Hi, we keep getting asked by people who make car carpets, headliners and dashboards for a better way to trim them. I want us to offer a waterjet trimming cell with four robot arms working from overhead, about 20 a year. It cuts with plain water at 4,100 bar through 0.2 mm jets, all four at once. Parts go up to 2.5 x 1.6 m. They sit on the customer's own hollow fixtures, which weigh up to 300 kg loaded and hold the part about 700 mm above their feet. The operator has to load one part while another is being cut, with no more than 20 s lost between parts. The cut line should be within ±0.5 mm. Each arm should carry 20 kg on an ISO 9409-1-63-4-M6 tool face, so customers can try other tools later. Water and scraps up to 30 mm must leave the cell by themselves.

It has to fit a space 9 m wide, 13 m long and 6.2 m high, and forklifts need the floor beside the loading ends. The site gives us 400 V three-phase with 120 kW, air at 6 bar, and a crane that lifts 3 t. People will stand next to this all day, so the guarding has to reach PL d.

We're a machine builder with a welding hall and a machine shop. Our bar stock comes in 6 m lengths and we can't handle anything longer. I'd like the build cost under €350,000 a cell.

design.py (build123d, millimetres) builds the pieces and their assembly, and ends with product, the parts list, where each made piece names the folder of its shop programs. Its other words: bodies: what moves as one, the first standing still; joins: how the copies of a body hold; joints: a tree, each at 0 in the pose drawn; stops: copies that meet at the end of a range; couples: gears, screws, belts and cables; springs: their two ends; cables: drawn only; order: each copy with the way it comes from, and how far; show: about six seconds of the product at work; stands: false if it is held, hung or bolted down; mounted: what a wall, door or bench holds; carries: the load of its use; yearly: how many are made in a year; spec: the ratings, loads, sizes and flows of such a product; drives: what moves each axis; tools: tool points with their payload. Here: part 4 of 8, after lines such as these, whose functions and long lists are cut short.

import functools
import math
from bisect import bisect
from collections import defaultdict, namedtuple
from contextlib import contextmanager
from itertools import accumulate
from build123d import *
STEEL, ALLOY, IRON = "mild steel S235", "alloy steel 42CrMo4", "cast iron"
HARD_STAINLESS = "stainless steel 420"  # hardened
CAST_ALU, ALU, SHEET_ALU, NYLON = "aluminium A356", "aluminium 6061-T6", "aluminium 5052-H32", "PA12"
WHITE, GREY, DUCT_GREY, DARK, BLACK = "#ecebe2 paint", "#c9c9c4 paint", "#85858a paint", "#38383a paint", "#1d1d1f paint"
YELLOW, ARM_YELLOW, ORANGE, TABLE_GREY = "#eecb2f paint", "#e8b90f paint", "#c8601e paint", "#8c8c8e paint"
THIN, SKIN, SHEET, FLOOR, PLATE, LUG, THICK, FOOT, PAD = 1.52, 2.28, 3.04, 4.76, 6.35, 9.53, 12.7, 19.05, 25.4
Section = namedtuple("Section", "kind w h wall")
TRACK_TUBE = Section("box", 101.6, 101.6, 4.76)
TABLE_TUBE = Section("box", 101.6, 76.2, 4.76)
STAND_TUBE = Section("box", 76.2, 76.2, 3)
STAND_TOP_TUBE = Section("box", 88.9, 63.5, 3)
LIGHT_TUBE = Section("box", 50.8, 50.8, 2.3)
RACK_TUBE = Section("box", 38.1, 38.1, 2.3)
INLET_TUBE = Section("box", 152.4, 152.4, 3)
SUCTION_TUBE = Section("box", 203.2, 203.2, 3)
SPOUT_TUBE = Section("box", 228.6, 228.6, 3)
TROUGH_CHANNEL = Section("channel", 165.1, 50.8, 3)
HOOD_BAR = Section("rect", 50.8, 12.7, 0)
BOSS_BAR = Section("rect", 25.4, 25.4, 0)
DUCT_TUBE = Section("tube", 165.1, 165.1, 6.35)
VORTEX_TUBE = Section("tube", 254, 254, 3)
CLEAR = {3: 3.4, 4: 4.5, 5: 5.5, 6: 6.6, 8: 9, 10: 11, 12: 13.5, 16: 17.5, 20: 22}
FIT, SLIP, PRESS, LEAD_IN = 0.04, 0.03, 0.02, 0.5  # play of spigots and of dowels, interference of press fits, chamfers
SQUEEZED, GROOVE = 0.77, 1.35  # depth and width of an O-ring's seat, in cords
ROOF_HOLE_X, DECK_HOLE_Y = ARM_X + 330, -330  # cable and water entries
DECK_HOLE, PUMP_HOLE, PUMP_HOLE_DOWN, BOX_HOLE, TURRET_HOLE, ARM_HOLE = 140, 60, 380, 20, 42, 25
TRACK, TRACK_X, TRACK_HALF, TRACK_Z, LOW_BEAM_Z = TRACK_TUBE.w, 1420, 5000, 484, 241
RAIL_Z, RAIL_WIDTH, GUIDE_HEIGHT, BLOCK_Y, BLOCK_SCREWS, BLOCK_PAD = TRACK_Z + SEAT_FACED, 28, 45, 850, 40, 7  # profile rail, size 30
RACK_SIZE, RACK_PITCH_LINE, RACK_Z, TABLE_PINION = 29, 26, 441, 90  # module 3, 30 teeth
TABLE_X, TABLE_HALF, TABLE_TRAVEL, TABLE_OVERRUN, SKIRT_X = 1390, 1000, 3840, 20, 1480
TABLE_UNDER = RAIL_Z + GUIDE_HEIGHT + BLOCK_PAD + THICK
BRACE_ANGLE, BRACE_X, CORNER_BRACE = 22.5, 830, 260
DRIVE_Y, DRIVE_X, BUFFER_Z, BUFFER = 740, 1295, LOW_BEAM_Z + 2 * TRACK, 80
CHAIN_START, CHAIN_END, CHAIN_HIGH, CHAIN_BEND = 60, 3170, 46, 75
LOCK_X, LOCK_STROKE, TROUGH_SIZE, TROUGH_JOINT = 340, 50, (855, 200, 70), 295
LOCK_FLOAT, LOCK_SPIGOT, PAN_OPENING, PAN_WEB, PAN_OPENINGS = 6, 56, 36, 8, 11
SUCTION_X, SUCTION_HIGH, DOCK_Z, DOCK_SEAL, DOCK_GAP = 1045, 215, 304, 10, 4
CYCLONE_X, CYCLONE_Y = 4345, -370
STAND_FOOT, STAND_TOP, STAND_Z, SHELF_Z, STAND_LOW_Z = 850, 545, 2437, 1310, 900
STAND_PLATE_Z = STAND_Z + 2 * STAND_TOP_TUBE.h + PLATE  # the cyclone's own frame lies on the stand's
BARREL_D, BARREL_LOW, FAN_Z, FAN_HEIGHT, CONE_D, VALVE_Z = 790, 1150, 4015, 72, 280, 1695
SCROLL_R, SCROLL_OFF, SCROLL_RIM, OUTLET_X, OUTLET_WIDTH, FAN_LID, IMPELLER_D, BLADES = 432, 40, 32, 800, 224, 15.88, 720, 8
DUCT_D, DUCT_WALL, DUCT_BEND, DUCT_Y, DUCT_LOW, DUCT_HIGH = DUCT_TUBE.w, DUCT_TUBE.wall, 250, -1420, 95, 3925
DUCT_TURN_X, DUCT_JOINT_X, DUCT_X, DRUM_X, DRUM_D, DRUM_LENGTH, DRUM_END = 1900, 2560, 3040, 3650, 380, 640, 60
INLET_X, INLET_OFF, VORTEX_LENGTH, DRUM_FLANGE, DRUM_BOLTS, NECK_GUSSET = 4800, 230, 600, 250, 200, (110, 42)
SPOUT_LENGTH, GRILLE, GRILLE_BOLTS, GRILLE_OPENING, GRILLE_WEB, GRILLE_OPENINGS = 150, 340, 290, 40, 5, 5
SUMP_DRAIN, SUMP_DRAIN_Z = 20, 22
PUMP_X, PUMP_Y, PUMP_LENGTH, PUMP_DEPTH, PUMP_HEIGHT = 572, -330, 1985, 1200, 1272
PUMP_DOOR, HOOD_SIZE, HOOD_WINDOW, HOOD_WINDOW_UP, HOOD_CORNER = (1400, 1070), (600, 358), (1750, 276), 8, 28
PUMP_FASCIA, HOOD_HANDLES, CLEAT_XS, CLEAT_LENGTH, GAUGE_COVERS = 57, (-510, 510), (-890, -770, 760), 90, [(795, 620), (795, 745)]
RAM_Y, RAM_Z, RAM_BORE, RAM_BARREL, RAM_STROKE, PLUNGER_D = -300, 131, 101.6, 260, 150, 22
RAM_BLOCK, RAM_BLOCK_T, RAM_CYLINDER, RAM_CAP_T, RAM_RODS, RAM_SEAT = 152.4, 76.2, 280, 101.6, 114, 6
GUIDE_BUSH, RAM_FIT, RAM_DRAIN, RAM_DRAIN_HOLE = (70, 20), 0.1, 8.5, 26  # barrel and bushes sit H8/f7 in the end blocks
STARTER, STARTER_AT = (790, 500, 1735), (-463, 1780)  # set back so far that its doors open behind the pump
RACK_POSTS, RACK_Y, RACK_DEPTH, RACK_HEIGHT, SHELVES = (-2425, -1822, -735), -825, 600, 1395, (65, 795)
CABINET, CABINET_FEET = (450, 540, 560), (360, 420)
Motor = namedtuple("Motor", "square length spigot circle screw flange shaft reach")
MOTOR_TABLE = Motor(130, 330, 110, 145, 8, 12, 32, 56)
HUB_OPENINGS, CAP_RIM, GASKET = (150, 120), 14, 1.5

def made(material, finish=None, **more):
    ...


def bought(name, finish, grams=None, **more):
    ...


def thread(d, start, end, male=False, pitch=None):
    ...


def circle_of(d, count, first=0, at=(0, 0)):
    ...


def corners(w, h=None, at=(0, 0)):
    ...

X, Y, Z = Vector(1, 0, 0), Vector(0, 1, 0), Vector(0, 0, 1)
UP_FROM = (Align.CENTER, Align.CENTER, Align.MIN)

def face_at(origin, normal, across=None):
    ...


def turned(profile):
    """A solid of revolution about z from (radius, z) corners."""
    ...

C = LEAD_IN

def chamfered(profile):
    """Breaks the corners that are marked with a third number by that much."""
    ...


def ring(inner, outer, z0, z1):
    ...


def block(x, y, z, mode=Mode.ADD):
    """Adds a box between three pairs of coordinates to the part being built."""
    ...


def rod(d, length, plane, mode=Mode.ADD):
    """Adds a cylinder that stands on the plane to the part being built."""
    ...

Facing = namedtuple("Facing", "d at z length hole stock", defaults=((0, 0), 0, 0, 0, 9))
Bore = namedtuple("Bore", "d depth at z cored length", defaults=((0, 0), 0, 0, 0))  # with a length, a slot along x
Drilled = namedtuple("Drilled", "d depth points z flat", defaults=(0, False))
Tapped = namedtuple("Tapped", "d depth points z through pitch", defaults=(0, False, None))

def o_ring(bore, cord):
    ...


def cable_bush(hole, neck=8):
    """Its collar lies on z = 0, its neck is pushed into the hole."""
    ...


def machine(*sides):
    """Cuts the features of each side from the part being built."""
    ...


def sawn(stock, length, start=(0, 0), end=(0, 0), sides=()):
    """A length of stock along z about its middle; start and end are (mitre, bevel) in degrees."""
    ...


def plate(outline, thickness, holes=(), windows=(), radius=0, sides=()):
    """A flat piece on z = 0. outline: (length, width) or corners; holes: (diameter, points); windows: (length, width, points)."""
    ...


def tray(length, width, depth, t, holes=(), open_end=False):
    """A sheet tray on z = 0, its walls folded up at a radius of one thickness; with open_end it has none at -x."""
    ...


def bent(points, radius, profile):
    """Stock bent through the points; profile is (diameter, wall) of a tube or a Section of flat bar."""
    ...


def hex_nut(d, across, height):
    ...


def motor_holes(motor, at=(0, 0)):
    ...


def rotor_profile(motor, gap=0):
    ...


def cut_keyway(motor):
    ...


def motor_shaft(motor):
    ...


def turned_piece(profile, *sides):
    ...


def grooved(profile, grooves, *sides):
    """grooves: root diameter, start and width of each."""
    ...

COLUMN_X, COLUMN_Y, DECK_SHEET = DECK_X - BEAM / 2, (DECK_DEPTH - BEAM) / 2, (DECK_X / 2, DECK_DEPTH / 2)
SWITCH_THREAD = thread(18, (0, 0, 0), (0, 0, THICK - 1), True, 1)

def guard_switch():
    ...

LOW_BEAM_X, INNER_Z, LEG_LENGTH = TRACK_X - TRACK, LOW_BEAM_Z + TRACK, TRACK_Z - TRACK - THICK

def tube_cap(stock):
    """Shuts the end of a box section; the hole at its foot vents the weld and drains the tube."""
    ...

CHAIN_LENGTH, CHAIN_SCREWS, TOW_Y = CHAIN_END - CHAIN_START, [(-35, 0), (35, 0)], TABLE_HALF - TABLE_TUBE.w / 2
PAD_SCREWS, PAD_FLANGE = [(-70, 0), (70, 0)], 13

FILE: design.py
@bought("air service unit: filter, 6 bar regulator, dump valve, manifold, 24 V valves for lock and dock seal, 1.5 bar regulator for the seal", "aluminium", 3500)
def make_air_unit():
    with BuildPart() as part:
        block((-90, 90), (-45, 45), (0, PAD_FLANGE))
        block((-55, 55), (-45, 45), (0, 120))
        for x, height in ((-24, 170), (28, 150)):
            rod(46, height, Plane((x, 0, 0)))
        machine((Plane.XY.offset(PAD_FLANGE), [Drilled(CLEAR[8], PAD_FLANGE, PAD_SCREWS)]))
    return part.part


# ================================================================ tables; +y is the end toward the booth
TABLE, TABLE_MID = TABLE_TUBE.w, TABLE_UNDER + TABLE_TUBE.h / 2
TABLE_IN, TABLE_SPAN = TABLE_X - TABLE, TABLE_HALF - TABLE
BRACE_RUN, BRACE_SLOPE = TABLE_SPAN - TABLE / 2, math.tan(math.radians(BRACE_ANGLE))
SKIRT_WIDTH, PINION_Z = SKIRT_X - TABLE_IN, RACK_Z + RAIL_WIDTH / 2 - RACK_PITCH_LINE - TABLE_PINION / 2
BLOCKS_AT = [(TRACK_X - TABLE_IN - SKIRT_WIDTH / 2, y) for y in (-BLOCK_Y, BLOCK_Y)]
CARRIAGE_POINTS = [p for at in BLOCKS_AT for p in corners(BLOCK_SCREWS, at=at)]
BLOCK_PAD_SIDES = [(Plane.XY.offset(BLOCK_PAD), [Facing(140, stock=LUG - BLOCK_PAD + 0.1)])]


@made(STEEL, "#f2f2ee paint")
def make_carriage_pad():  # the four of a table are faced in one plane after welding
    return plate((80, 100), LUG, [(CLEAR[10], corners(BLOCK_SCREWS))], sides=BLOCK_PAD_SIDES)


@made(STEEL, "#f2f2ee paint")
def make_carriage_plate():
    return plate((SKIRT_WIDTH, 2 * TABLE_HALF), THICK, [(CLEAR[8], CARRIAGE_POINTS)])


@made(STEEL, TABLE_GREY)
def make_table_side():
    return sawn(TABLE_TUBE, 2 * (TABLE_HALF - SHEET))


@made(STEEL, TABLE_GREY)
def make_table_cap():
    return tube_cap(TABLE_TUBE)


@made(STEEL, TABLE_GREY)
def make_table_end():
    return sawn(TABLE_TUBE, 2 * TABLE_IN)


@made(STEEL, GREY)
def make_table_spine():
    return sawn(TABLE_TUBE, 2 * TABLE_SPAN)


@made(STEEL, GREY)
def make_table_rib():
    return sawn(TABLE_TUBE, TABLE_IN - TABLE / 2)


@made(STEEL, TABLE_GREY)
def make_table_brace():
    return sawn(STAND_TUBE, BRACE_RUN / math.cos(math.radians(BRACE_ANGLE)), (BRACE_ANGLE, 0), (BRACE_ANGLE, 0))


@made(STEEL, TABLE_GREY)
def make_table_corner_brace():
    return sawn(STAND_TUBE, CORNER_BRACE * math.sqrt(2), (45, 0), (-45, 0))


@made(STEEL, BLACK)
def make_drain_pan():
    """Half of the floor, seam-welded all round to spine, ends and braces, and across to the rib. The customer's hollow fixture stands on the frame over it.
    A row of openings on each side of the rib drains into the trough; they pass nothing that the cyclone's grille would hold back."""
    reach, tab = TABLE_SPAN + 30, TROUGH_SIZE[1] / 2 + 10
    edge = lambda y: BRACE_X + y * BRACE_SLOPE
    return plate([(0, -reach), (edge(-reach), -reach), (edge(-tab), -tab), (1160, -tab), (1160, tab), (edge(tab), tab), (edge(reach), reach), (0, reach)], SKIN,
                 windows=[(PAN_OPENING, PAN_OPENING, [(85 + k * (PAN_OPENING + PAN_WEB), y) for k in range(PAN_OPENINGS) for y in (-73, 73)])])


TROUGH_X = TROUGH_JOINT + TROUGH_SIZE[0] / 2
TROUGH_HOLES = [(140, [(SUCTION_X - TROUGH_X, 0)]), (LOCK_SPIGOT + 1, [(LOCK_X - TROUGH_X, 0)])]


@made(STEEL, BLACK)
def make_suction_trough():
    """Two halves, welded together at their open ends, reach under both pans."""
    return tray(*TROUGH_SIZE, SHEET, TROUGH_HOLES, open_end=True)


@made(STEEL, BLACK)
def make_trough_extension():
    return tray(*TROUGH_SIZE, SHEET, open_end=True)


TROUGH_Z = TABLE_UNDER - SKIN - TROUGH_SIZE[2]


@made(STEEL, BLACK)
def make_drop_pipe():
    return sawn(DUCT_TUBE, TROUGH_Z - DOCK_Z)


LOCK_BUSH = chamfered([(0, 0), (38, 0, 1), (38, 20), (LOCK_SPIGOT / 2, 20), (LOCK_SPIGOT / 2, 54, 1), (0, 54)])
LOCK_SIDES = [(face_at((0, 0, 0), -Z), [Bore(30.2, 48, length=2 * LOCK_FLOAT)])]


@made(STEEL, BLACK)
def make_lock_bush():  # blind, so that the trough stays tight
    """Its slot lies across the track, where the rails hold the table: the pin locates only along the track, and each table's stop is taught on it."""
    return turned_piece(LOCK_BUSH, *LOCK_SIDES)


MOTOR_PLATE_DROP = TABLE_UNDER - THICK - PINION_Z
MOTOR_PLATE_SIDES = [(Plane.XY.offset(THICK), [Tapped(8, THICK, motor_holes(MOTOR_TABLE), through=True)])]


@made(STEEL, TABLE_GREY)
def make_motor_plate():  # the mesh is set in the play of the motor's and the rack's screws
    return plate([(-110, MOTOR_PLATE_DROP), (-80, -80), (80, -80), (110, MOTOR_PLATE_DROP)], THICK, [(MOTOR_TABLE.spigot + 3, [(0, 0)])], sides=MOTOR_PLATE_SIDES)


STRIKER_WIDTH, STRIKER_LOW = 96, BUFFER_Z - 36
STRIKER_Y = TRACK_HALF - TRACK - BUFFER - TABLE_OVERRUN - TABLE_TRAVEL  # its outer face

TOW_DROP = TABLE_UNDER - SKIN - (INNER_Z - TRACK / 2 + TROUGH_CHANNEL.wall + CHAIN_HIGH + 2 * CHAIN_BEND)
TOW_SIDES = [(Plane.XY.offset(THICK), [Tapped(8, THICK, CHAIN_SCREWS, through=True)])]


@made(STEEL, TABLE_GREY)
def make_striker():
    return plate((STRIKER_WIDTH, TABLE_UNDER - STRIKER_LOW), PAD)


@made(STEEL, TABLE_GREY)
def make_striker_cheek():  # x runs out along the table, y is the height
    corner = 2 * TABLE_TUBE.wall
    return plate([(STRIKER_Y - PAD, STRIKER_LOW), (STRIKER_Y, STRIKER_LOW), (TABLE_HALF - corner, TABLE_UNDER), (TABLE_SPAN + corner, TABLE_UNDER)], LUG)


@made(STEEL, TABLE_GREY)
def make_tow_arm():
    return sawn(LIGHT_TUBE, TOW_DROP - THICK + SKIN)


@made(STEEL, TABLE_GREY)
def make_tow_plate():
    return plate((130, 80), THICK, sides=TOW_SIDES)


# ================================================================ cyclone
SPLAY = (STAND_FOOT - STAND_TOP) / (STAND_Z - PLATE)
LEG_TILT = math.degrees(math.atan(SPLAY * math.sqrt(2)))
LEG_CUT, LEG, STAND_SIDE = math.degrees(math.atan(SPLAY)), STAND_TUBE.w, 2 * STAND_TOP + STAND_TOP_TUBE.w


def leg_centre(z):
    return STAND_FOOT - SPLAY * (z - PLATE)


LEG_MIDDLE = (STAND_Z + PLATE) / 2
LEG_AT = Location((-leg_centre(LEG_MIDDLE), -leg_centre(LEG_MIDDLE), LEG_MIDDLE), (-1, 1, 0), LEG_TILT)  # the front left leg
LEG_FACE = Plane(LEG_AT).x_dir


def leg_inside(z):
    return leg_centre(z) - LEG / 2 / LEG_FACE.X


def between_legs(right_z, left_z):
    """Place, length and end cuts of a member that runs from the front right leg to the front left."""
    right, left = (Vector(side * leg_inside(z), -leg_centre(z), z) for side, z in ((1, right_z), (-1, left_z)))
    frame = Plane((right + left) / 2, x_dir=(0, -1, SPLAY * (right_z != left_z)), z_dir=left - right)
    faces = [Vector(side * LEG_FACE.X, LEG_FACE.Y, LEG_FACE.Z) for side in (-1, 1)]
    cuts = [tuple(-math.degrees(math.atan(face.dot(across) / face.dot(frame.z_dir))) for across in (frame.x_dir, frame.y_dir)) for face in faces]
    return frame.location, (left - right).length, *cuts


@made(STEEL, WHITE)
def make_anchor_foot():
    return plate((170, 150), PLATE, [(14, [(-62, 0), (62, 0)]), (12, [(0, 0)])], radius=6)


@made(STEEL, WHITE)
def make_stand_leg():
    return sawn(STAND_TUBE, (STAND_Z - PLATE) / math.cos(math.radians(LEG_TILT)), (LEG_CUT, LEG_CUT), (LEG_CUT, LEG_CUT))


@made(STEEL, WHITE)
def make_stand_top_rail():
    return sawn(STAND_TOP_TUBE, 2 * STAND_TOP, (-45, 0), (45, 0))


SHELF_RAIL_Z = SHELF_Z - FLOOR - LIGHT_TUBE.h / 2
SHELF_RAIL, LOW_RAIL, STAND_BRACE = between_legs(SHELF_RAIL_Z, SHELF_RAIL_Z), between_legs(STAND_LOW_Z, STAND_LOW_Z), between_legs(SHELF_Z + 90, STAND_Z - 110)


@made(STEEL, WHITE)
def make_shelf_rail():
    return sawn(LIGHT_TUBE, *SHELF_RAIL[1:])


@made(STEEL, WHITE)
def make_stand_low_rail():
    return sawn(LIGHT_TUBE, *LOW_RAIL[1:])


@made(STEEL, WHITE)
def make_stand_brace():
    return sawn(LIGHT_TUBE, *STAND_BRACE[1:])


VALVE_BOLTS, SHELF_HALF = corners(350), leg_centre(SHELF_RAIL_Z) + 10
SPOUT_WAY = (SPOUT_TUBE.w - 2 * SPOUT_TUBE.wall, SPOUT_TUBE.h - 2 * SPOUT_TUBE.wall, [(0, 0)])


@made(STEEL, GREY)
def make_stand_shelf():
    a, b = SHELF_HALF, leg_inside(SHELF_Z) - 3
    outline = [(sx * x, sy * y) for sx, sy, flip in ((1, 1, 1), (-1, 1, -1), (-1, -1, 1), (1, -1, -1)) for x, y in ((a, b), (b, b), (b, a))[::flip]]
    return plate(outline, FLOOR, [(CLEAR[10], VALVE_BOLTS)], [SPOUT_WAY])


# The airlock empties through a spout and a grille. Its vanes pass 207 behind openings of 40 square, for which ISO 13857 asks 200;
# the tables' pans let through nothing over 36.
GRILLE_SCREWS, GRILLE_SWITCH, GRILLE_CORNER = corners(GRILLE_BOLTS), (-90, GRILLE_BOLTS / 2), (GRILLE - GRILLE_BOLTS) / 2
SPOUT_FLANGE_SIDES = [(Plane.XY.offset(THICK), [Tapped(8, THICK, GRILLE_SCREWS, through=True), Tapped(18, THICK, [GRILLE_SWITCH], through=True, pitch=1)])]


@made(STEEL, GREY)
def make_valve_spout():
    return sawn(SPOUT_TUBE, SPOUT_LENGTH)


@made(STEEL, GREY)
def make_spout_flange():
    return plate((GRILLE, GRILLE), THICK, windows=[SPOUT_WAY], radius=GRILLE_CORNER, sides=SPOUT_FLANGE_SIDES)


@made("stainless steel 304")
def make_spout_grille():
    spots = [(k - (GRILLE_OPENINGS - 1) / 2) * (GRILLE_OPENING + GRILLE_WEB) for k in range(GRILLE_OPENINGS)]
    return plate((GRILLE, GRILLE), FLOOR, [(CLEAR[8], GRILLE_SCREWS)], [(GRILLE_OPENING, GRILLE_OPENING, [(x, y) for x in spots for y in spots])], GRILLE_CORNER)


@bought("fail-safe inductive switch M18x1 for stainless targets, 24 V, two outputs, PL d, IP67", "nickel", 130, threads=[SWITCH_THREAD])
def make_grille_switch():
    return guard_switch()


@made(STEEL, GREY)
def make_stand_plate():
    return plate((STAND_SIDE, STAND_SIDE), PLATE, [(BARREL_D - 30, [(0, 0)])], radius=8)


HANDLE_BAR, HANDLE_BEND = Section("rect", 6.35, 50.8, 0), 14
HANDLE_PATH = [(-85, 0, 0), (-85, 0, 115), (85, 0, 115), (85, 0, 0)]


@made(STEEL, WHITE)
def make_lifting_handle():
    return bent(HANDLE_PATH, HANDLE_BEND, HANDLE_BAR)


def shell(d, length, t):
    with BuildPart() as part:
        add(ring(d - 2 * t, d, 0, length))
    return part.part


UPPER_BARREL = FAN_Z - FLOOR - STAND_PLATE_Z - BARREL_LOW
INLET_LEVELS = [DUCT_HIGH - STAND_PLATE_Z - BARREL_LOW + side * (INLET_TUBE.h / 2 + 0.1) for side in (-1, 1)]
INLET_EDGES = (INLET_OFF - INLET_TUBE.w / 2 - 0.5, INLET_OFF + INLET_TUBE.w / 2 + 0.5)
INLET_ARC = (math.asin(INLET_EDGES[0] / (BARREL_D / 2)), math.asin(INLET_EDGES[1] / (BARREL_D / 2 - SHEET)))  # below +x, in radians


@made(STEEL, "#d9d8d0 paint")
def make_cyclone_barrel():
    return shell(BARREL_D, BARREL_LOW, SHEET)


@made(STEEL, "#d9d8d0 paint")
def make_cyclone_head():
    """The barrel's upper course, with a window for the tangential inlet."""
    with BuildPart() as part:
        add(shell(BARREL_D, UPPER_BARREL, SHEET))
        with BuildSketch(Plane.XY.offset(INLET_LEVELS[0])):
            Polygon((0, 0), *((BARREL_D * math.cos(a), -BARREL_D * math.sin(a)) for a in INLET_ARC), align=None)
        extrude(amount=INLET_LEVELS[1] - INLET_LEVELS[0], dir=Z, mode=Mode.SUBTRACT)
    return part.part


CONE_BASE = VALVE_Z + PLATE
CONE_HEIGHT = STAND_PLATE_Z - PLATE - CONE_BASE
CONE_MANDREL = [(CONE_D / 2 - 20, SHEET), (CONE_D / 2, SHEET), (BARREL_D / 2 - SHEET, CONE_HEIGHT)]
CAP_MANDREL = [(DUCT_D / 2 + 0.5, SHEET), (DRUM_D / 2 - SHEET, SHEET), (DRUM_D / 2 - SHEET, DRUM_END)]
CONE_KNUCKLE, CAP_KNUCKLE = 10, 40


def spun(mandrel, knuckle):
    """Sheet laid over the mandrel's profile, on the side toward -z."""
    with BuildPart() as part:
        with BuildSketch(Plane.XZ):
            with BuildLine():
                FilletPolyline(*mandrel, radius=knuckle)
                offset(amount=SHEET, side=Side.RIGHT)
            make_face()
        revolve(axis=Axis.Z)
    return part.part


@made(STEEL, "#d9d8d0 paint")
def make_cyclone_cone():
    return spun(CONE_MANDREL, CONE_KNUCKLE)


@made(STEEL, GREY)
def make_cone_flange():
    return plate((420, 420), PLATE, [(CONE_D - 40, [(0, 0)]), (CLEAR[10], VALVE_BOLTS)], radius=10)


ROTARY_VALVE = "geared motor 0.55 kW 400 V 20 rpm on its rotary airlock 250, with chain guard"
VALVE_HIGH, VALVE_AXIS = VALVE_Z - SHELF_Z, 170


@bought(ROTARY_VALVE, "#d5d4cd paint", 95000, threads=[thread(10, (x, y, z), (x, y, z + side * 22)) for x, y in VALVE_BOLTS for z, side in ((0, 1), (VALVE_HIGH, -1))])
def make_rotary_valve():
    with BuildPart() as part:
        for z in (0, VALVE_HIGH - 22):
            block((-210, 210), (-210, 210), (z, z + 22))
        block((-130, 130), (-130, 130), (0, VALVE_HIGH))
        rod(310, 380, face_at((0, -190, VALVE_AXIS), Y))
        for y in (-190, 150):  # the end covers and their lugs
            rod(330, 20, face_at((0, y + 20 * (y > 0), VALVE_AXIS + 20), Y))
            for x, z in circle_of(350, 4, 45, (0, VALVE_AXIS)):
                rod(44, 40, face_at((x, y, z), Y))
        with BuildSketch(Plane.XZ):  # ribs under the inlet's flange
            Polygon((-130, VALVE_AXIS + 60), (130, VALVE_AXIS + 60), (200, VALVE_HIGH - 22), (-200, VALVE_HIGH - 22), align=None)
        extrude(amount=7, both=True)
        block((-420, -100), (-200, 100), (40, 60))
        rod(170, 330, face_at((-340, -215, 145), Y))
        block((-395, -285), (-200, 110), (220, 290))
        block((-385, -295), (20, 100), (290, 315))
        with BuildSketch(face_at((0, -215, 0), -Y)):
            with BuildLine():
                CenterArc((0, VALVE_AXIS - 20), 148, 0, 360)
                CenterArc((-440, VALVE_AXIS - 25), 85, 0, 360)
            make_hull()
        extrude(amount=70)
        rod(70, 30, face_at((0, -190, VALVE_AXIS), -Y))
        rod(270.4, 300.4, face_at((0, -150.2, VALVE_AXIS), Y), Mode.SUBTRACT)
        rod(40.1, 360, face_at((0, -180, VALVE_AXIS), Y), Mode.SUBTRACT)
        block((-85, 85), (-110, 110), (0, VALVE_HIGH), Mode.SUBTRACT)
        machine((Plane.XY.offset(22), [Drilled(10, 22, VALVE_BOLTS)]), (Plane.XY.offset(VALVE_HIGH), [Drilled(10, 22, VALVE_BOLTS)]))
    return part.part


@bought(ROTARY_VALVE, "steel", 14000)
def make_rotary_valve_rotor():
    with BuildPart() as part:
        with BuildSketch():
            for k in range(4):
                Rectangle(269.8, 8, rotation=45 * k)
        extrude(amount=150, both=True)
        Cylinder(20, 358)
    return part.part


def scroll_outline(margin):
    """The fan's casing in plan: a circle set off from the impeller, and a straight outlet toward +x."""
    with BuildSketch() as outline:
        with Locations((0, SCROLL_OFF)):
            Circle(SCROLL_R + margin)
            with Locations((0, SCROLL_R + margin)):
                Rectangle(OUTLET_X, OUTLET_WIDTH + 2 * margin, align=(Align.MIN, Align.MAX))
    return outline.sketch


def scroll_plate(thickness, hole, *sides):
    with BuildPart() as part:
        extrude(scroll_outline(SCROLL_RIM), thickness, dir=Z)
        rod(hole, thickness, Plane.XY, Mode.SUBTRACT)
        machine(*sides)
    return part.part


FAN_BOLTS = circle_of(300, 4, 45)  # IEC 180, flange B5 FF300
LID_POSTS = circle_of(2 * SCROLL_R + BOSS_BAR.w, 6, 0, (0, SCROLL_OFF))[2:] + [(SCROLL_R + BOSS_BAR.w / 2, SCROLL_OFF)]  # none stands in the outlet
FAN_LID_SIDES = [(Plane.XY.offset(FAN_LID), [Tapped(16, FAN_LID, FAN_BOLTS, through=True), Drilled(12, FAN_LID, LID_POSTS)])]
LID_POST_SIDES = [(Plane.XY.offset(FAN_HEIGHT / 2), [Tapped(10, 18, [(0, 0)])])]
TONGUE_Y = SCROLL_R - OUTLET_WIDTH
SCROLL_TURN = 360 - math.degrees(math.acos(TONGUE_Y / SCROLL_R)) - 1


@made(STEEL, WHITE)
def make_fan_floor():
    return scroll_plate(FLOOR, VORTEX_TUBE.w - 2 * VORTEX_TUBE.wall)


@made(STEEL, WHITE)
def make_fan_lid():
    return scroll_plate(FAN_LID, 252, *FAN_LID_SIDES)


@made(STEEL, WHITE)
def make_fan_lid_post():
    return sawn(BOSS_BAR, FAN_HEIGHT, sides=LID_POST_SIDES)


@made(STEEL, WHITE)
def make_fan_scroll():
    """About the centre of its own circle, from the outlet's outer wall round to the tongue."""
    with BuildPart() as part:
        with BuildSketch(Plane.YZ):
            with Locations((SCROLL_R, 0)):
                Rectangle(FLOOR, FAN_HEIGHT, align=(Align.MAX, Align.MIN))
        revolve(axis=Axis.Z, revolution_arc=SCROLL_TURN)
    return part.part


@made(STEEL, WHITE)
def make_fan_outlet_wall():
    return plate((OUTLET_X, FAN_HEIGHT), FLOOR)


TONGUE_LENGTH = OUTLET_X - math.sqrt(SCROLL_R ** 2 - TONGUE_Y ** 2)


@made(STEEL, WHITE)
def make_fan_tongue():
    return plate((TONGUE_LENGTH, FAN_HEIGHT), FLOOR)


@made(STEEL, GREY)
def make_vortex_tube():
    return sawn(VORTEX_TUBE, VORTEX_LENGTH)


MOTOR_FAN = Motor(360, 700, 250, 300, 16, 14, 48, 110)  # IEC 180, flange FF300
FAN_MOTOR = "three-phase motor 18.5 kW 400 V 2940 rpm 60 N m, IEC 180 B35"


@bought(FAN_MOTOR, "#2b2b2c paint", 135000)
def make_fan_motor():
    with BuildPart() as part:
        add(turned([(0, 12), (28, 12), (28, 2), (110, 2), (112, -5), (124.98, -5), (124.98, 0), (175, 0), (175, MOTOR_FAN.flange), (105, MOTOR_FAN.flange), (105, 70), (175, 95), (175, 490), (212, 490), (212, 675), (190, 700), (0, 700)]))
        with BuildSketch(Plane.XY.offset(100)):
            with PolarLocations(188, 28):
                Rectangle(36, 9)
        extrude(amount=390)
        with BuildSketch(Plane.XY.offset(60)):  # lugs of the end shield's screws
            with PolarLocations(160, 4):
                SlotOverall(84, 30)
        extrude(amount=45)
        block((-345, -170), (-95, 95), (140, 320))
        block((170, 240), (-170, 170), (110, 480))
        with BuildSketch(face_at((-255, -10, 385), Y)):
            Circle(36)
            Circle(20, mode=Mode.SUBTRACT)
            with Locations((56, 0)):
                Rectangle(56, 22)
        extrude(amount=20)
        add(turned(rotor_profile(MOTOR_FAN, 0.05)), mode=Mode.SUBTRACT)
        machine((Plane.XY.offset(MOTOR_FAN.flange), [Drilled(CLEAR[16], MOTOR_FAN.flange, FAN_BOLTS)]))
    return part.part


@bought(FAN_MOTOR, "steel", 40000, threads=[thread(16, (0, 0, -MOTOR_FAN.reach), (0, 0, 36 - MOTOR_FAN.reach))])
def make_fan_motor_rotor():
    with BuildPart() as part:
        add(motor_shaft(MOTOR_FAN))
        rod(55, 11, Plane.XY)  # the shoulder that the hub is drawn against
        machine((face_at((0, 0, -MOTOR_FAN.reach), -Z), [Drilled(16, 36, [(0, 0)])]))  # DIN 332 D M16
    return part.part


IMPELLER_TOP, BLADE_HEIGHT, HUB_R = -FAN_LID - 6, 54, 49
HUB_END = -MOTOR_FAN.reach - 1  # past the shaft's end, so that the washer clamps it
HUB = chamfered([((MOTOR_FAN.shaft - PRESS) / 2, HUB_END, C), (HUB_R, HUB_END, 1), (HUB_R, IMPELLER_TOP - FLOOR), (44, IMPELLER_TOP - FLOOR), (44, 0, C), ((MOTOR_FAN.shaft - PRESS) / 2, 0, C)])


@made(STEEL, GREY)
def make_impeller_hub():
    with BuildPart() as part:
        add(turned(HUB))
        cut_keyway(MOTOR_FAN)
    return part.part


@made(STEEL, GREY)
def make_impeller_disc():
    return ring(88.4, IMPELLER_D, 0, FLOOR)


@made(STEEL, GREY)
def make_impeller_blade():
    return plate([(HUB_R, 0), (IMPELLER_D / 2, 0), (IMPELLER_D / 2, -BLADE_HEIGHT), (HUB_R, -BLADE_HEIGHT)], SHEET)


@made(STEEL, GREY)
def make_impeller_washer():  # holds the impeller up on the shaft
    return ring(CLEAR[16], 80, 0, PLATE)


DRUM_JOINT, DRUM_OVERALL = THICK + GASKET + PLATE, DRUM_LENGTH + 2 * DRUM_END
FLOOR_DUCT = [(SUCTION_X + SUCTION_TUBE.w / 2, 0, 0), (DUCT_TURN_X, 0, 0), (DUCT_TURN_X, DUCT_Y, 0), (DUCT_JOINT_X, DUCT_Y, 0)]
RISER_DUCT = [(DUCT_JOINT_X, 0, DUCT_LOW), (DUCT_X, 0, DUCT_LOW), (DUCT_X, 0, DUCT_HIGH), (DRUM_X - DRUM_JOINT, 0, DUCT_HIGH)]
DOCK_SEAT_Z, DOCK_LIP = DOCK_Z - DOCK_GAP - DOCK_SEAL, 3
BOX_LENGTH, COLLAR_LENGTH = SUCTION_HIGH - 2 * PLATE, DOCK_SEAT_Z + DOCK_LIP - THICK - SUCTION_HIGH
DOCK_SEAT_SIDES = [(Plane.XY.offset(THICK), [Bore(178.2, DOCK_LIP, cored=136)])]
SUCTION_SIDES = [(face_at((SUCTION_TUBE.w / 2, 0, DUCT_LOW - SUCTION_HIGH / 2), X), [Facing(DUCT_D - 2 * DUCT_WALL, z=-5, stock=5)])]
SUMP_SIDES = [(face_at((-SUCTION_TUBE.w / 2, 0, SUMP_DRAIN_Z - SUCTION_HIGH / 2), -X), [Drilled(SUMP_DRAIN, SUCTION_TUBE.wall, [(0, 0)])])]


@made(STEEL, DUCT_GREY)
def make_floor_duct():
    return bent(FLOOR_DUCT, DUCT_BEND, (DUCT_D, DUCT_WALL))


@made(STEEL, DUCT_GREY)
def make_riser_duct():
    return bent(RISER_DUCT, DUCT_BEND, (DUCT_D, DUCT_WALL))


@made(STEEL, WHITE)
def make_suction_box():
    return sawn(SUCTION_TUBE, BOX_LENGTH, sides=SUCTION_SIDES + SUMP_SIDES)


@bought("duckbill drain for a hole of 20, EPDM", "black rubber", 9, material="rubber EPDM")
def make_sump_drain():
    """The suction holds its lips shut. When the fan stops, what runs back from the riser and the floor duct leaves here, for the floor's gully."""
    r, bill = SUMP_DRAIN / 2, 32
    with BuildPart() as part:
        with BuildSketch(Plane.YZ):
            Polygon((-r - 1, 3), (r + 1, 3), (1, bill), (-1, bill), align=None)
        extrude(amount=r + 1, both=True)
        rod(2 * r + 1, bill, Plane.XY, Mode.INTERSECT)
        add(cable_bush(SUMP_DRAIN))
        add(turned([(0, 3), (r - 2, 3), (0, bill - 2)]), mode=Mode.SUBTRACT)
    return part.part


@made(STEEL, WHITE)
def make_suction_floor():
    return plate((SUCTION_TUBE.w, 290), PLATE, [(14, [(0, -124), (0, 124)])], radius=6)


@made(STEEL, WHITE)
def make_suction_lid():
    return plate((SUCTION_TUBE.w, SUCTION_TUBE.h), PLATE, [(DUCT_D - 2 * DUCT_WALL, [(0, 0)])], radius=6)


@made(STEEL, WHITE)
def make_suction_collar():
    return sawn(DUCT_TUBE, COLLAR_LENGTH)


@made(STEEL, WHITE)
def make_dock_seat():  # carries the seal on its whole width
    return turned_piece([(68, 0), (96, 0), (96, THICK), (68, THICK)], *DOCK_SEAT_SIDES)


COUPLING_LUG, COUPLING_SCREWS = face_at((18, DUCT_D / 2 + 18, 0), X), [(0, -28), (0, 28)]


@bought("pipe coupling 165.1, slit stainless band with a rubber liner", DUCT_GREY, 1300, material="stainless steel 304")
def make_duct_coupling():  # parts the cyclone from the booth, behind the deck's column
    with BuildPart() as part:
        add(ring(DUCT_D, DUCT_D + 10, -50, 50))
        block((-18, 18), (DUCT_D / 2 + 1, DUCT_D / 2 + 30), (-45, 45))
        block((-3, 3), (0, DUCT_D), (-50, 50), Mode.SUBTRACT)
        machine((COUPLING_LUG, [Drilled(CLEAR[8], 36, COUPLING_SCREWS)]))
    return part.part


@bought("inflatable face seal 159, EPDM, 2 bar, lift 8", "#d8d8d2 rubber", 130, material="rubber EPDM")
def make_dock_seal():
    """Drawn slack, so that the table's drop pipe passes over it; air raises it against the pipe while the table is locked."""
    return turned(chamfered([(70, 0), (89, 0), (89, DOCK_SEAL, 3), (70, DOCK_SEAL, 3)]))


FLANGE_SCREWS, FLANGE_WAY = corners(DRUM_BOLTS), (INLET_TUBE.w - 2 * INLET_TUBE.wall, [(0, 0)])
DRUM_FLANGE_SIDES = [(Plane.XY.offset(THICK), [Tapped(8, THICK, FLANGE_SCREWS, through=True)])]
TELL_TALE_SIDES = [(face_at((0, -DRUM_D / 2, DRUM_LENGTH / 2), -Y), [Drilled(8, 2 * SHEET, [(0, 0)])])]  # at the bottom: it drips when the liner is worn through


@made(STEEL, WHITE)
def make_drum_flange():
    return plate((DRUM_FLANGE, DRUM_FLANGE), THICK, [FLANGE_WAY], radius=12, sides=DRUM_FLANGE_SIDES)


def duct_flange(thickness):
    return plate((DRUM_FLANGE, DRUM_FLANGE), thickness, [FLANGE_WAY, (CLEAR[8], FLANGE_SCREWS)], radius=12)


@made(STEEL, WHITE)
def make_duct_flange():
    """The drum is screwed in between two of them, and lifts out to clean the riser and the inlet."""
    return duct_flange(PLATE)


@made("rubber NBR", "black rubber")
def make_duct_gasket():
    return duct_flange(GASKET)


@made(STEEL, DUCT_GREY)
def make_drum_liner():
    """Carries the duct's bore through the drum, so that the air keeps its speed and its water and offcuts; the drum is a dry jacket against the noise."""
    return sawn(DUCT_TUBE, DRUM_OVERALL)


@made(STEEL, WHITE)
def make_inlet_drum():
    with BuildPart() as part:
        add(shell(DRUM_D, DRUM_LENGTH, SHEET))
        machine(*TELL_TALE_SIDES)
    return part.part


@made(STEEL, WHITE)
def make_drum_end():
    return spun(CAP_MANDREL, CAP_KNUCKLE)


INLET_START, INLET_Y, INLET_END = DRUM_X + DRUM_OVERALL + DRUM_JOINT, CYCLONE_Y - INLET_OFF, CYCLONE_X + 200


@made(STEEL, WHITE)
def make_inlet_neck():
    return sawn(INLET_TUBE, INLET_X - INLET_START, end=(-45, 0))


@made(STEEL, WHITE)
def make_neck_gusset():
    length, height = NECK_GUSSET
    return plate([(0, 0), (length, 0), (length, FLOOR), (0, height)], FLOOR)


@made(STEEL, WHITE)
def make_inlet_return():  # its two bends are mitred
    return sawn(INLET_TUBE, INLET_Y - DUCT_Y, (45, 0), (-45, 0))


@made(STEEL, WHITE)
def make_inlet_mouth():
    return sawn(INLET_TUBE, INLET_X - INLET_END, (45, 0))


# ================================================================ pump, about the middle of its footprint on the deck
PUMP_POST = LIGHT_TUBE.w
PUMP_WALL = PUMP_HEIGHT - PLATE
DOOR_LATCHES = corners(PUMP_DOOR[0] - 30, PUMP_DOOR[1] - 240)
PUMP_DOOR_UP, PUMP_FEET_X = 75 + PUMP_DOOR[1] / 2, 750
CLINCH_HOLE, PLUG_HOLE, GAUGE_HOLE = 6.4, 20, 66
FASCIA_UP, CLEAT_UP, CLEAT_SCREWS = PUMP_WALL - PUMP_FASCIA / 2, TRACK + THICK + CLEAT_LENGTH / 2, [(0, -21), (0, 21)]
FRONT_SCREWS = [(x, CLEAT_UP + y) for x in CLEAT_XS for _, y in CLEAT_SCREWS]
CLEAT_SIDES = [(face_at((0, BOSS_BAR.h / 2, 0), Y), [Tapped(8, BOSS_BAR.h, CLEAT_SCREWS, through=True)])]
MOTOR_AT, TANK_AT, PUMP_BOLTS, TANK_BOLTS = (-330, -100), (640, 50), corners(420, 460), corners(440, 860)
PUMP_BED_SIDES = [(Plane.XY.offset(THICK), [Tapped(10, THICK, [(at[0] + x, at[1] + y) for at, bolts in ((MOTOR_AT, PUMP_BOLTS), (TANK_AT, TANK_BOLTS)) for x, y in bolts], through=True)])]
PUMP_INSIDE = (PUMP_LENGTH - 2 * SHEET, PUMP_DEPTH - 2 * SHEET)
WATER_DROP = (DECK_SHEET[0] - ROOF_HOLE_X - PUMP_X, DECK_HOLE_Y - PUMP_Y + 35)  # the water tubes leave through the bed and the deck


@made(STEEL, WHITE)
def make_pump_skid():
    return sawn(TRACK_TUBE, PUMP_INSIDE[0])


@made(STEEL, WHITE)
def make_pump_bed():
    return plate(PUMP_INSIDE, THICK, [(PUMP_HOLE, [WATER_DROP])], sides=PUMP_BED_SIDES)


@made(STEEL, WHITE)
def make_pump_post():
    return sawn(LIGHT_TUBE, PUMP_WALL - TRACK - THICK)


@made(STEEL, "#f6f6f4 paint")
def make_pump_front():
    holes = ((CLINCH_HOLE, [(x, y + PUMP_DOOR_UP) for x, y in DOOR_LATCHES]), (CLEAR[8], FRONT_SCREWS), (PLUG_HOLE, [(0, FASCIA_UP)]), (GAUGE_HOLE, GAUGE_COVERS))
    return plate((PUMP_LENGTH, PUMP_WALL), SHEET, [(d, [(x, z - PUMP_WALL / 2) for x, z in points]) for d, points in holes],
                 [(PUMP_DOOR[0] - 70, PUMP_DOOR[1] - 40, [(0, PUMP_DOOR_UP - PUMP_WALL / 2)])])


@made(STEEL, "#f6f6f4 paint")
def make_pump_fascia():
    return plate((PUMP_LENGTH, PUMP_FASCIA), SKIN, [(PLUG_HOLE, [(0, 0)])])


@made(STEEL, WHITE)
def make_pump_cleat():  # holds the front's lower edge to the bed
    return sawn(BOSS_BAR, CLEAT_LENGTH, sides=CLEAT_SIDES)


def blanking_plug(hole):
    r = hole / 2
    return turned([(0, -8), (r - 0.5, -8), (r, -7), (r, 0), (r + 4, 0), (r + 4, 2), (r + 2, 4), (0, 4)])


@bought("blanking plug 20, EPDM", "#9a9a9a rubber", 4, material="rubber EPDM")
def make_fascia_plug():
    return blanking_plug(PLUG_HOLE)


@bought("blanking plug 66, EPDM", "#9a9a9a rubber", 40, material="rubber EPDM")
def make_gauge_cover():
    """Shuts a cut-out for a test gauge."""
    return blanking_plug(GAUGE_HOLE)


@bought("CLINCH M5", "zinc steel")
def make_clinch_nut():
    return turned([(2.5, -0.9), (CLINCH_HOLE / 2, -0.9), (CLINCH_HOLE / 2, 0), (4.35, 0), (4.35, 2), (2.5, 2)])


@made(STEEL, "#f6f6f4 paint")
def make_pump_door():
    """Its louvres are cut as slots."""
    return plate(PUMP_DOOR, SKIN, [(CLEAR[6], DOOR_LATCHES)], [(120, 16, [(x, -410 + 61 * k) for x in (-390, -225) for k in range(6)])], 8)


@made(STEEL, "#f6f6f4 paint")
def make_pump_side():  # the motor's cooling air comes in by the low slots and leaves by the high ones
    slots = [(x, z + 24 * k) for x in (-320, 320) for z in (-330, 380) for k in range(7)]
    return plate((PUMP_INSIDE[1], PUMP_WALL), SHEET, [(PUMP_HOLE, [(0, -PUMP_HOLE_DOWN)])], [(400, 10, slots)])


RAM_BLOCK_X = RAM_BARREL / 2 - RAM_SEAT + RAM_BLOCK_T / 2
RAM_FEET, HOSE_HOLES = [(sx * RAM_BLOCK_X, RAM_Y + y) for sx in (-1, 1) for y in (-50, 50)], [(-60, RAM_Y + 130), (60, RAM_Y + 130), (-860, RAM_Y + 130)]
RAM_WEEP = RAM_BLOCK_T / 2 - RAM_SEAT - GUIDE_BUSH[1] / 2  # from the middle of an end block
RAM_DRAINS = [(side * (RAM_BLOCK_X + RAM_WEEP), RAM_Y) for side in (1, -1)]
FEED_HOLES = [(side * 610, RAM_Y - 150) for side in (1, -1)]
ATTENUATOR_Y, ATTENUATOR_FEET = -70, [(-450, 0), (450, 0)]


@made(STEEL, "#f6f6f4 paint")
def make_pump_top():
    return plate((PUMP_LENGTH, PUMP_DEPTH), PLATE, [(CLEAR[10], RAM_FEET + [(x, ATTENUATOR_Y) for x, _ in ATTENUATOR_FEET]), (PUMP_HOLE, HOSE_HOLES + FEED_HOLES), (RAM_DRAIN_HOLE, RAM_DRAINS)])


def footed(bolts, size):
    block((-size[0] / 2, size[0] / 2), (-size[1] / 2, size[1] / 2), (0, 16))
    machine((Plane.XY.offset(16), [Drilled(CLEAR[10], 16, bolts)]))


@bought("hydraulic power unit: 75 kW 400 V motor, coupling and piston pump, 210 bar 170 L/min", "#3d5a80 paint", 690000)
def make_oil_pump_set():
    with BuildPart() as part:
        for d, x0, x1 in ((520, -480, 380), (330, 380, 520), (230, 520, 700)):
            rod(d, x1 - x0, face_at((x0, 0, 330), X))
        block((-170, 170), (-150, 150), (0, 150))
        block((-150, 150), (-120, 120), (560, 700))
        footed(PUMP_BOLTS, (480, 520))
    return part.part


@bought("oil tank 200 L with 20 kW water-cooled oil cooler, 24 V inlet solenoid, 400 V booster pump and water filters", "#3d5a80 paint", 290000)
def make_oil_tank():
    with BuildPart() as part:
        block((-240, 240), (-380, 380), (0, 680))
        for y in (-220, 0, 220):
            rod(130, 300, Plane((0, y, 680)))
        footed(TANK_BOLTS, (480, 920))
    return part.part


STARTER_PADS = (-STARTER[1] / 2 - 45, STARTER[1] / 2 + 45)


@bought("pump starter cabinet 400 V: 250 A main switch, fuses for pump and supply cabinets, 160 A starter with safety contactor, 24 V supply and PLC", "#f8f8f7 paint", 180000)
def make_starter_cabinet():
    with BuildPart() as part:
        with BuildSketch():
            RectangleRounded(*STARTER[:2], 10)
        extrude(amount=STARTER[2])
        for z0, z1 in ((60, 580), (590, 1705)):
            block((-365, 365), (-262, -250), (z0, z1))
        block((-220, 220), (-270, -262), (1400, 1645))
        block((-315, -268), (-295, -262), (1015, 1240))
        block((-95, 95), (STARTER_PADS[0] - 20, STARTER_PADS[1] + 20), (0, PAD_FLANGE))
        machine((Plane.XY.offset(PAD_FLANGE), [Drilled(CLEAR[8], PAD_FLANGE, [(x, y) for x, _ in PAD_SCREWS for y in STARTER_PADS])]))
    return part.part


HOOD_Y, HOOD_RIBS = -PUMP_DEPTH / 2 + HOOD_SIZE[0] / 2, [k * (PUMP_LENGTH / 2 - HOOD_CORNER - HOOD_BAR.w / 2) for k in (-1, 0, 1)]
LID_SCREWS = [(0, -220), (0, 220)]
LID_HOLES = [(x, y) for x in HOOD_RIBS for _, y in LID_SCREWS]
HOOD_RIB_SIDES = [(face_at((0, HOOD_BAR.h / 2, 0), Y), [Tapped(5, HOOD_BAR.h, LID_SCREWS, through=True)])]


PANE, PANE_LAP, PANE_NUT_WAY = 6, 24, 900  # the nuts come down past the attenuator's ends
PANE_SCREWS = [(k * (HOOD_WINDOW[0] - 130) / 6, HOOD_WINDOW_UP + side * (HOOD_WINDOW[1] + PANE_LAP) / 2) for k in (-3, -1, 1, 3) for side in (-1, 1)]


@made(STEEL, "#2a2a2b paint")
def make_hood_frame():
    with BuildPart() as part:
        add(plate((PUMP_LENGTH, HOOD_SIZE[1]), SHEET, [(CLEAR[5], PANE_SCREWS)], windows=[(*HOOD_WINDOW, [(0, HOOD_WINDOW_UP)])]))
        fillet(part.edges().filter_by(Axis.Z).group_by(Axis.Y)[-1], HOOD_CORNER)
    return part.part


@made(STEEL, "#8f8f90 paint")
def make_hood_mullion():
    return plate((HOOD_BAR.w, HOOD_WINDOW[1] + PANE_LAP), SHEET)


BOW_BAR, BOW_PATH = Section("rect", 6.35, 12.7, 0), [(-80, 0, 0), (-80, 0, 40), (80, 0, 40), (80, 0, 0)]


@made(STEEL, "#b9b9b8 paint")
def make_hood_handle():
    return bent(BOW_PATH, HANDLE_BEND, BOW_BAR)


@made(STEEL, "#2a2a2b paint")
def make_hood_end():
    """Its top edge is rolled in, toward -z, to the frames' corners."""
    depth, high = HOOD_SIZE
    with BuildPart() as part:
        block((SHEET - depth / 2, depth / 2 - SHEET), (-high / 2, high / 2 - HOOD_CORNER), (0, SHEET))
        revolve(part.faces().sort_by(Axis.Y)[-1], Axis((0, high / 2 - HOOD_CORNER, SHEET - HOOD_CORNER), -X), 90)
    return part.part


@made(STEEL, "#8d8d8f paint")
def make_hood_rib():
    return sawn(HOOD_BAR, HOOD_SIZE[0] - 2 * SHEET, sides=HOOD_RIB_SIDES)


@bought("polycarbonate window pane 6 mm, cut to size and slotted", "clear", material="PC")
def make_hood_window():  # slots let it grow with the heat
    return plate((HOOD_WINDOW[0] + 2 * PANE_LAP, HOOD_WINDOW[1] + 2 * PANE_LAP), PANE, windows=[(10, CLEAR[5], [(x, y - HOOD_WINDOW_UP) for x, y in PANE_SCREWS])])


@bought("polycarbonate roof pane 6 mm, cut to size and slotted", "clear", material="PC")
def make_hood_lid():
    return plate((PUMP_LENGTH - 2 * HOOD_CORNER, HOOD_SIZE[0]), PANE, windows=[(10, CLEAR[5], LID_HOLES)], radius=20)


# ================================================================ intensifier, along z from its middle; y is up in the pump
# Oil at 210 bar on 7730 mm2 pushes a plunger of 380 mm2 with 162 kN: 4100 bar after friction, about 6 L/min. Four jets take 4.8.
RAM_OUTSIDE, RAM_CYLINDER_D, RAM_PISTON = 125, 100, RAM_BARREL - RAM_STROKE
WATER_BORE, WATER_SEAL, ROD_SEAL, BARREL_CORD = 23, (25, 20), (30, 6), 3  # seals: outside diameter, length
VALVE_FLANGE, BUTTON, VALVE_STEM = (60, 20), (32, 10), 24
BLOCK_START = RAM_BARREL / 2 - RAM_SEAT
CYLINDER_START = BLOCK_START + RAM_BLOCK_T - RAM_SEAT
CAP_START = CYLINDER_START + RAM_CYLINDER - RAM_SEAT
RAM_END, ROD_HOLES = CAP_START + RAM_CAP_T, corners(RAM_RODS)
BARREL_NECK, BARREL_STEP = RAM_OUTSIDE - 8, RAM_BARREL / 2 - SQUEEZED * BARREL_CORD
BARREL_END = [((RAM_OUTSIDE - RAM_FIT) / 2, BARREL_STEP, 0.3), (BARREL_NECK / 2, BARREL_STEP), (BARREL_NECK / 2, RAM_BARREL / 2, 0.3), (RAM_BORE / 2, RAM_BARREL / 2, 1)]
RAM_BARREL_PROFILE = chamfered([(r, -z, *edge) for r, z, *edge in BARREL_END[::-1]] + BARREL_END)


def cylinder_seat(flange):
    """A pilot for the water cylinder, which bears only on the flange that lies under it; both are bored in one setting, which lines up bush and cylinder."""
    return [Bore(RAM_CYLINDER_D, RAM_SEAT + 0.5), Bore(flange[0], flange[1] - 0.5, z=-RAM_SEAT - 0.5)]


RAM_BLOCK_SIDES = [
    (face_at((0, 0, 0), -Z), [Bore(RAM_OUTSIDE, RAM_SEAT), Bore(60, 28, z=-RAM_SEAT)]),
    (Plane.XY.offset(RAM_BLOCK_T), [*cylinder_seat(GUIDE_BUSH), Bore(*ROD_SEAL, z=-RAM_SEAT - GUIDE_BUSH[1]), Drilled(PLUNGER_D + 0.5, 20, [(0, 0)], -RAM_SEAT - GUIDE_BUSH[1]),
                                    Drilled(CLEAR[20], RAM_BLOCK_T, ROD_HOLES)]),
    (face_at((0, RAM_BLOCK / 2, RAM_BLOCK_T / 2), Y), [Drilled(18, RAM_BLOCK / 2 - 22, [(0, RAM_BLOCK_T / 2 - 22)]), Tapped(8, 18, [(-28, -15), (28, -15)])]),
    (face_at((0, -RAM_Z, RAM_BLOCK_T / 2), -Y), [Tapped(10, 22, [(-50, 0), (50, 0)])])]
SHIFT_REACH = RAM_BLOCK / 2 - 29.5  # the shift switch's face stands 1.5 from the keeper
SHIFT_SIDES = [(face_at((RAM_BLOCK / 2, 0, 16), X), [Tapped(12, 18, [(0, 0)], pitch=1), Drilled(11, SHIFT_REACH + 2, [(0, 0)])])]
DRAIN_SIDES = [(face_at((0, -RAM_Z, RAM_BLOCK_T / 2 + RAM_WEEP), -Y), [Tapped(10, 14, [(0, 0)], pitch=1), Drilled(RAM_DRAIN, RAM_Z - GUIDE_BUSH[0] / 2 + 1, [(0, 0)])])]  # straight down from the bush's groove
RAM_CAP_SIDES = [(face_at((0, 0, 0), -Z), cylinder_seat(VALVE_FLANGE)),
                 (Plane.XY.offset(RAM_CAP_T), [Drilled(CLEAR[20], RAM_CAP_T, ROD_HOLES), Drilled(VALVE_STEM + 1, RAM_CAP_T - 24, [(0, 0)])])]


@made(ALLOY, "blackened steel")
def make_oil_barrel():
    return turned(RAM_BARREL_PROFILE)


@made(ALU, "black anodised aluminium")
def make_end_block():
    with BuildPart() as part:
        block((-RAM_BLOCK / 2, RAM_BLOCK / 2), (-RAM_Z, RAM_BLOCK / 2), (0, RAM_BLOCK_T))
        machine(*RAM_BLOCK_SIDES, *SHIFT_SIDES, *DRAIN_SIDES)
    return part.part


@bought("inductive switch M12x1 for 500 bar, with its seal, 24 V", "stainless steel", 60, threads=[thread(12, (0, 0, 0), (0, 0, -15), True, 1)])
def make_shift_switch():  # senses the plunger's keeper near the end of the stroke
    with BuildPart() as part:
        add(turned([(0, -SHIFT_REACH), (5.2, -SHIFT_REACH), (5.2, -15), (6, -15), (6, 22), (0, 22)]))
        add(hex_nut(8, 17, 7))
    return part.part


@bought("ORING 117x3", "black rubber")
def make_barrel_ring():
    return o_ring(BARREL_NECK, BARREL_CORD)

@bought("hydraulic rod seal 22x30x6, polyurethane, 400 bar", "black rubber", 2, material="TPU")
def make_rod_seal():  # its lip is drawn free, 0.6 into the plunger
    return ring(PLUNGER_D - 1.2, ROD_SEAL[0], -ROD_SEAL[1], 0)


GUIDE_BUSH_PROFILE = chamfered([(PLUNGER_D / 2, 0, C), ((GUIDE_BUSH[0] - RAM_FIT) / 2, 0, C), ((GUIDE_BUSH[0] - RAM_FIT) / 2, GUIDE_BUSH[1], C), (PLUNGER_D / 2, GUIDE_BUSH[1])])
GUIDE_BUSH_SIDES = [(face_at((0, side * GUIDE_BUSH[0] / 2, GUIDE_BUSH[1] / 2), Y * side), [Drilled(3, 25, [(0, 0)])]) for side in (-1, 1)]  # weep holes
WEEP_GROOVE = (GUIDE_BUSH[0] - 4, (GUIDE_BUSH[1] - 5) / 2, 5)  # leads them to the end block's drain, however the bush is turned


@made("phosphor bronze")
def make_plunger_bush():  # guides the plunger and backs both of its seals
    return grooved(GUIDE_BUSH_PROFILE, [WEEP_GROOVE], *GUIDE_BUSH_SIDES)


@bought("push-in fitting M10x1 for 8 mm tube, with its sealing ring", "nickel", 18, threads=[thread(10, (0, 0, 0), (0, 0, -12), True, 1)])
def make_weep_fitting():
    return turned([(3, -12), (5, -12), (5, 0), (7.5, 0), (7.5, 20), (4, 20), (4, 4), (3, 4)])


CYLINDER_END = [(WATER_BORE / 2, WATER_SEAL[1]), (WATER_SEAL[0] / 2, WATER_SEAL[1]), (WATER_SEAL[0] / 2, 0, C), ((RAM_CYLINDER_D - SLIP) / 2, 0, 1)]
WATER_CYLINDER = chamfered(CYLINDER_END + [(r, RAM_CYLINDER - z, *edge) for r, z, *edge in CYLINDER_END[::-1]])


@made(HARD_STAINLESS, "blackened steel")
def make_water_cylinder():
    return turned(WATER_CYLINDER)


@made(ALLOY, "blackened steel")
def make_end_cap():
    with BuildPart() as part:
        Box(RAM_BLOCK, RAM_BLOCK, RAM_CAP_T, align=UP_FROM)
        machine(*RAM_CAP_SIDES)
    return part.part


RAM_GROOVES = [(RAM_BORE - 5, -41, 5.6), (RAM_BORE - 11, -2.1, 4.2), (RAM_BORE - 5, 35.4, 5.6)]  # guide rings to ISO 10766, seal to ISO 7425-1
RAM_PISTON_PROFILE = chamfered([(0, -RAM_PISTON / 2), (RAM_BORE / 2 - 0.2, -RAM_PISTON / 2, 1), (RAM_BORE / 2 - 0.2, RAM_PISTON / 2, 1), (0, RAM_PISTON / 2)])
KEEPER_SCREWS = circle_of(45, 4, 45)
BUTTON_SEATS = [(face_at((0, 0, side * RAM_PISTON / 2), Z * side), [Bore(BUTTON[0] + 0.2, BUTTON[1])]) for side in (-1, 1)]
KEEPER_SIDES = [(face, [Tapped(5, 12, KEEPER_SCREWS)]) for face, _ in BUTTON_SEATS]


@made("ductile iron", "steel")
def make_oil_piston():
    return grooved(RAM_PISTON_PROFILE, RAM_GROOVES, *BUTTON_SEATS, *KEEPER_SIDES)


@bought("double-acting piston seal 101.6x90.6x4.2, polyurethane with an energiser, 400 bar", "black rubber", 6, material="TPU")
def make_piston_seal():  # drawn free, 0.6 into the barrel
    return ring(RAM_GROOVES[1][0], RAM_BORE + 1.2, -2, 2)


@bought("split piston guide ring 101.6x96.6x5.5, PTFE with bronze", "#7a5a3a plastic", 12, material="PTFE")
def make_guide_ring():
    with BuildPart() as part:
        add(ring(RAM_GROOVES[0][0], RAM_BORE - FIT, -2.75, 2.75))
        block((-1.5, 1.5), (0, RAM_BORE), (-3, 3), Mode.SUBTRACT)
    return part.part


@bought("ceramic plunger 22x300 with a steel button", "white plastic", 700)
def make_plunger():
    r = PLUNGER_D / 2 - 0.025
    return turned(chamfered([(0, 0), (BUTTON[0] / 2, 0, C), (BUTTON[0] / 2, BUTTON[1]), (r, BUTTON[1]), (r, 300, 1), (0, 300)]))


KEEPER_T = 16
KEEPER = chamfered([(PLUNGER_D / 2 + 0.5, 0, C), (28, 0, C), (28, KEEPER_T, C), (PLUNGER_D / 2 + 0.5, KEEPER_T, C)])
KEEPER_HOLES = [(Plane.XY.offset(KEEPER_T), [Drilled(CLEAR[5], KEEPER_T, KEEPER_SCREWS)])]


@made(STEEL, "blackened steel")
def make_plunger_keeper():
    return turned_piece(KEEPER, *KEEPER_HOLES)


@bought("high-pressure seal 22x25x20, UHMW-PE", "yellow plastic", 2, material="HDPE")
def make_water_seal():  # on the plunger, and on the check valve's nose; the water presses its lips on
    return ring(PLUNGER_D - 0.03, WATER_SEAL[0] + 4 * PRESS, 0, WATER_SEAL[1])


STEM_OUT, ADAPTER_GAP, STEM_CONE = 26, 2, 5  # the adapter seats on the stem's cone, clear of the cap and of the stem's shoulder
STEM_END, SOCKET = RAM_CAP_T - RAM_SEAT + STEM_OUT, STEM_OUT - ADAPTER_GAP


@bought("high-pressure check valve, inlet and outlet poppets, 4100 bar", "stainless steel", 800, threads=[thread(VALVE_STEM, (0, 0, STEM_END - STEM_CONE), (0, 0, STEM_END - 28), True, 2)])
def make_check_valve():  # its flange is clamped between cylinder and cap
    nose, flange, stem = PLUNGER_D / 2 - 0.025, (VALVE_FLANGE[0] - FIT) / 2, VALVE_STEM / 2
    return turned(chamfered([(2, -30), (nose, -30, 1), (nose, 0), (flange, 0, C), (flange, VALVE_FLANGE[1], C), (stem, VALVE_FLANGE[1]), (stem, STEM_END - STEM_CONE, 1),
                             (5, STEM_END - STEM_CONE), (2, STEM_END)]))


@bought("high-pressure outlet adapter with inlet water collar, 4100 bar", "blackened steel", 2900, threads=[thread(VALVE_STEM, (0, 0, 0), (0, 0, SOCKET - 4), pitch=2)])
def make_outlet_adapter():
    return turned([(VALVE_STEM / 2, 0), (36, 0), (36, 70), (22, 80), (22, 150), (14, 155), (14, 220), (2, 220), (2, SOCKET), (4.4, SOCKET - 4), (VALVE_STEM / 2, SOCKET - 4)])


TIE_ROD = round(2 * RAM_END + 50)


@bought(f"ROD M20x{TIE_ROD}", "blackened steel")
def make_tie_rod():  # grade 10.9, each drawn up to 100 kN
    return ring(0, 20, -TIE_ROD, 0)


MANIFOLD_SCREWS = [(x, side * (RAM_BLOCK_X + 15)) for x in (-28, 28) for side in (-1, 1)]


@bought("manifold with pilot-operated 4/3 shift valve 24 V, O-rings in its ports, 210 bar", "#232324 paint", 14000)
def make_shift_valve():
    with BuildPart() as part:
        block((-50, 50), (-RAM_BLOCK_X - 38, RAM_BLOCK_X + 38), (0, 22))
        block((-40, 40), (-110, 110), (0, 52))
        rod(44, 330, face_at((0, -165, 46), Y))
        for y in (-140, 140):
            block((-18, 18), (y - 22, y + 22), (46, 84))
        machine((Plane.XY.offset(22), [Drilled(CLEAR[8], 22, MANIFOLD_SCREWS)]))
    return part.part


@bought("attenuator 2 L, 4100 bar, with rupture disc, and a 24 V 10 W bleed valve that opens when its supply drops", "#232324 paint", 85000, threads=[thread(10, (x, y, 0), (x, y, 24)) for x, y in ATTENUATOR_FEET])
def make_attenuator():
    with BuildPart() as part:
        rod(120, 1300, face_at((-650, 0, 90), X))
        for x, _ in ATTENUATOR_FEET:
            block((x - 25, x + 25), (-45, 45), (0, 70))
        rod(30, 190, Plane((-690, 0, 60)))
        rod(95, 22, Plane((-690, 0, 235)))
        rod(40, 60, face_at((-700, 0, 90), X))
        machine((face_at((0, 0, 0), -Z), [Drilled(10, 24, ATTENUATOR_FEET)]))
    return part.part


# ================================================================ controller rack
RACK = RACK_TUBE.w
BAYS = [b - a - RACK for a, b in zip(RACK_POSTS, RACK_POSTS[1:])]
CABINET_XS = (-BAYS[1] / 2 + CABINET[0] / 2 + 10, BAYS[1] / 2 - CABINET[0] / 2 - 10)
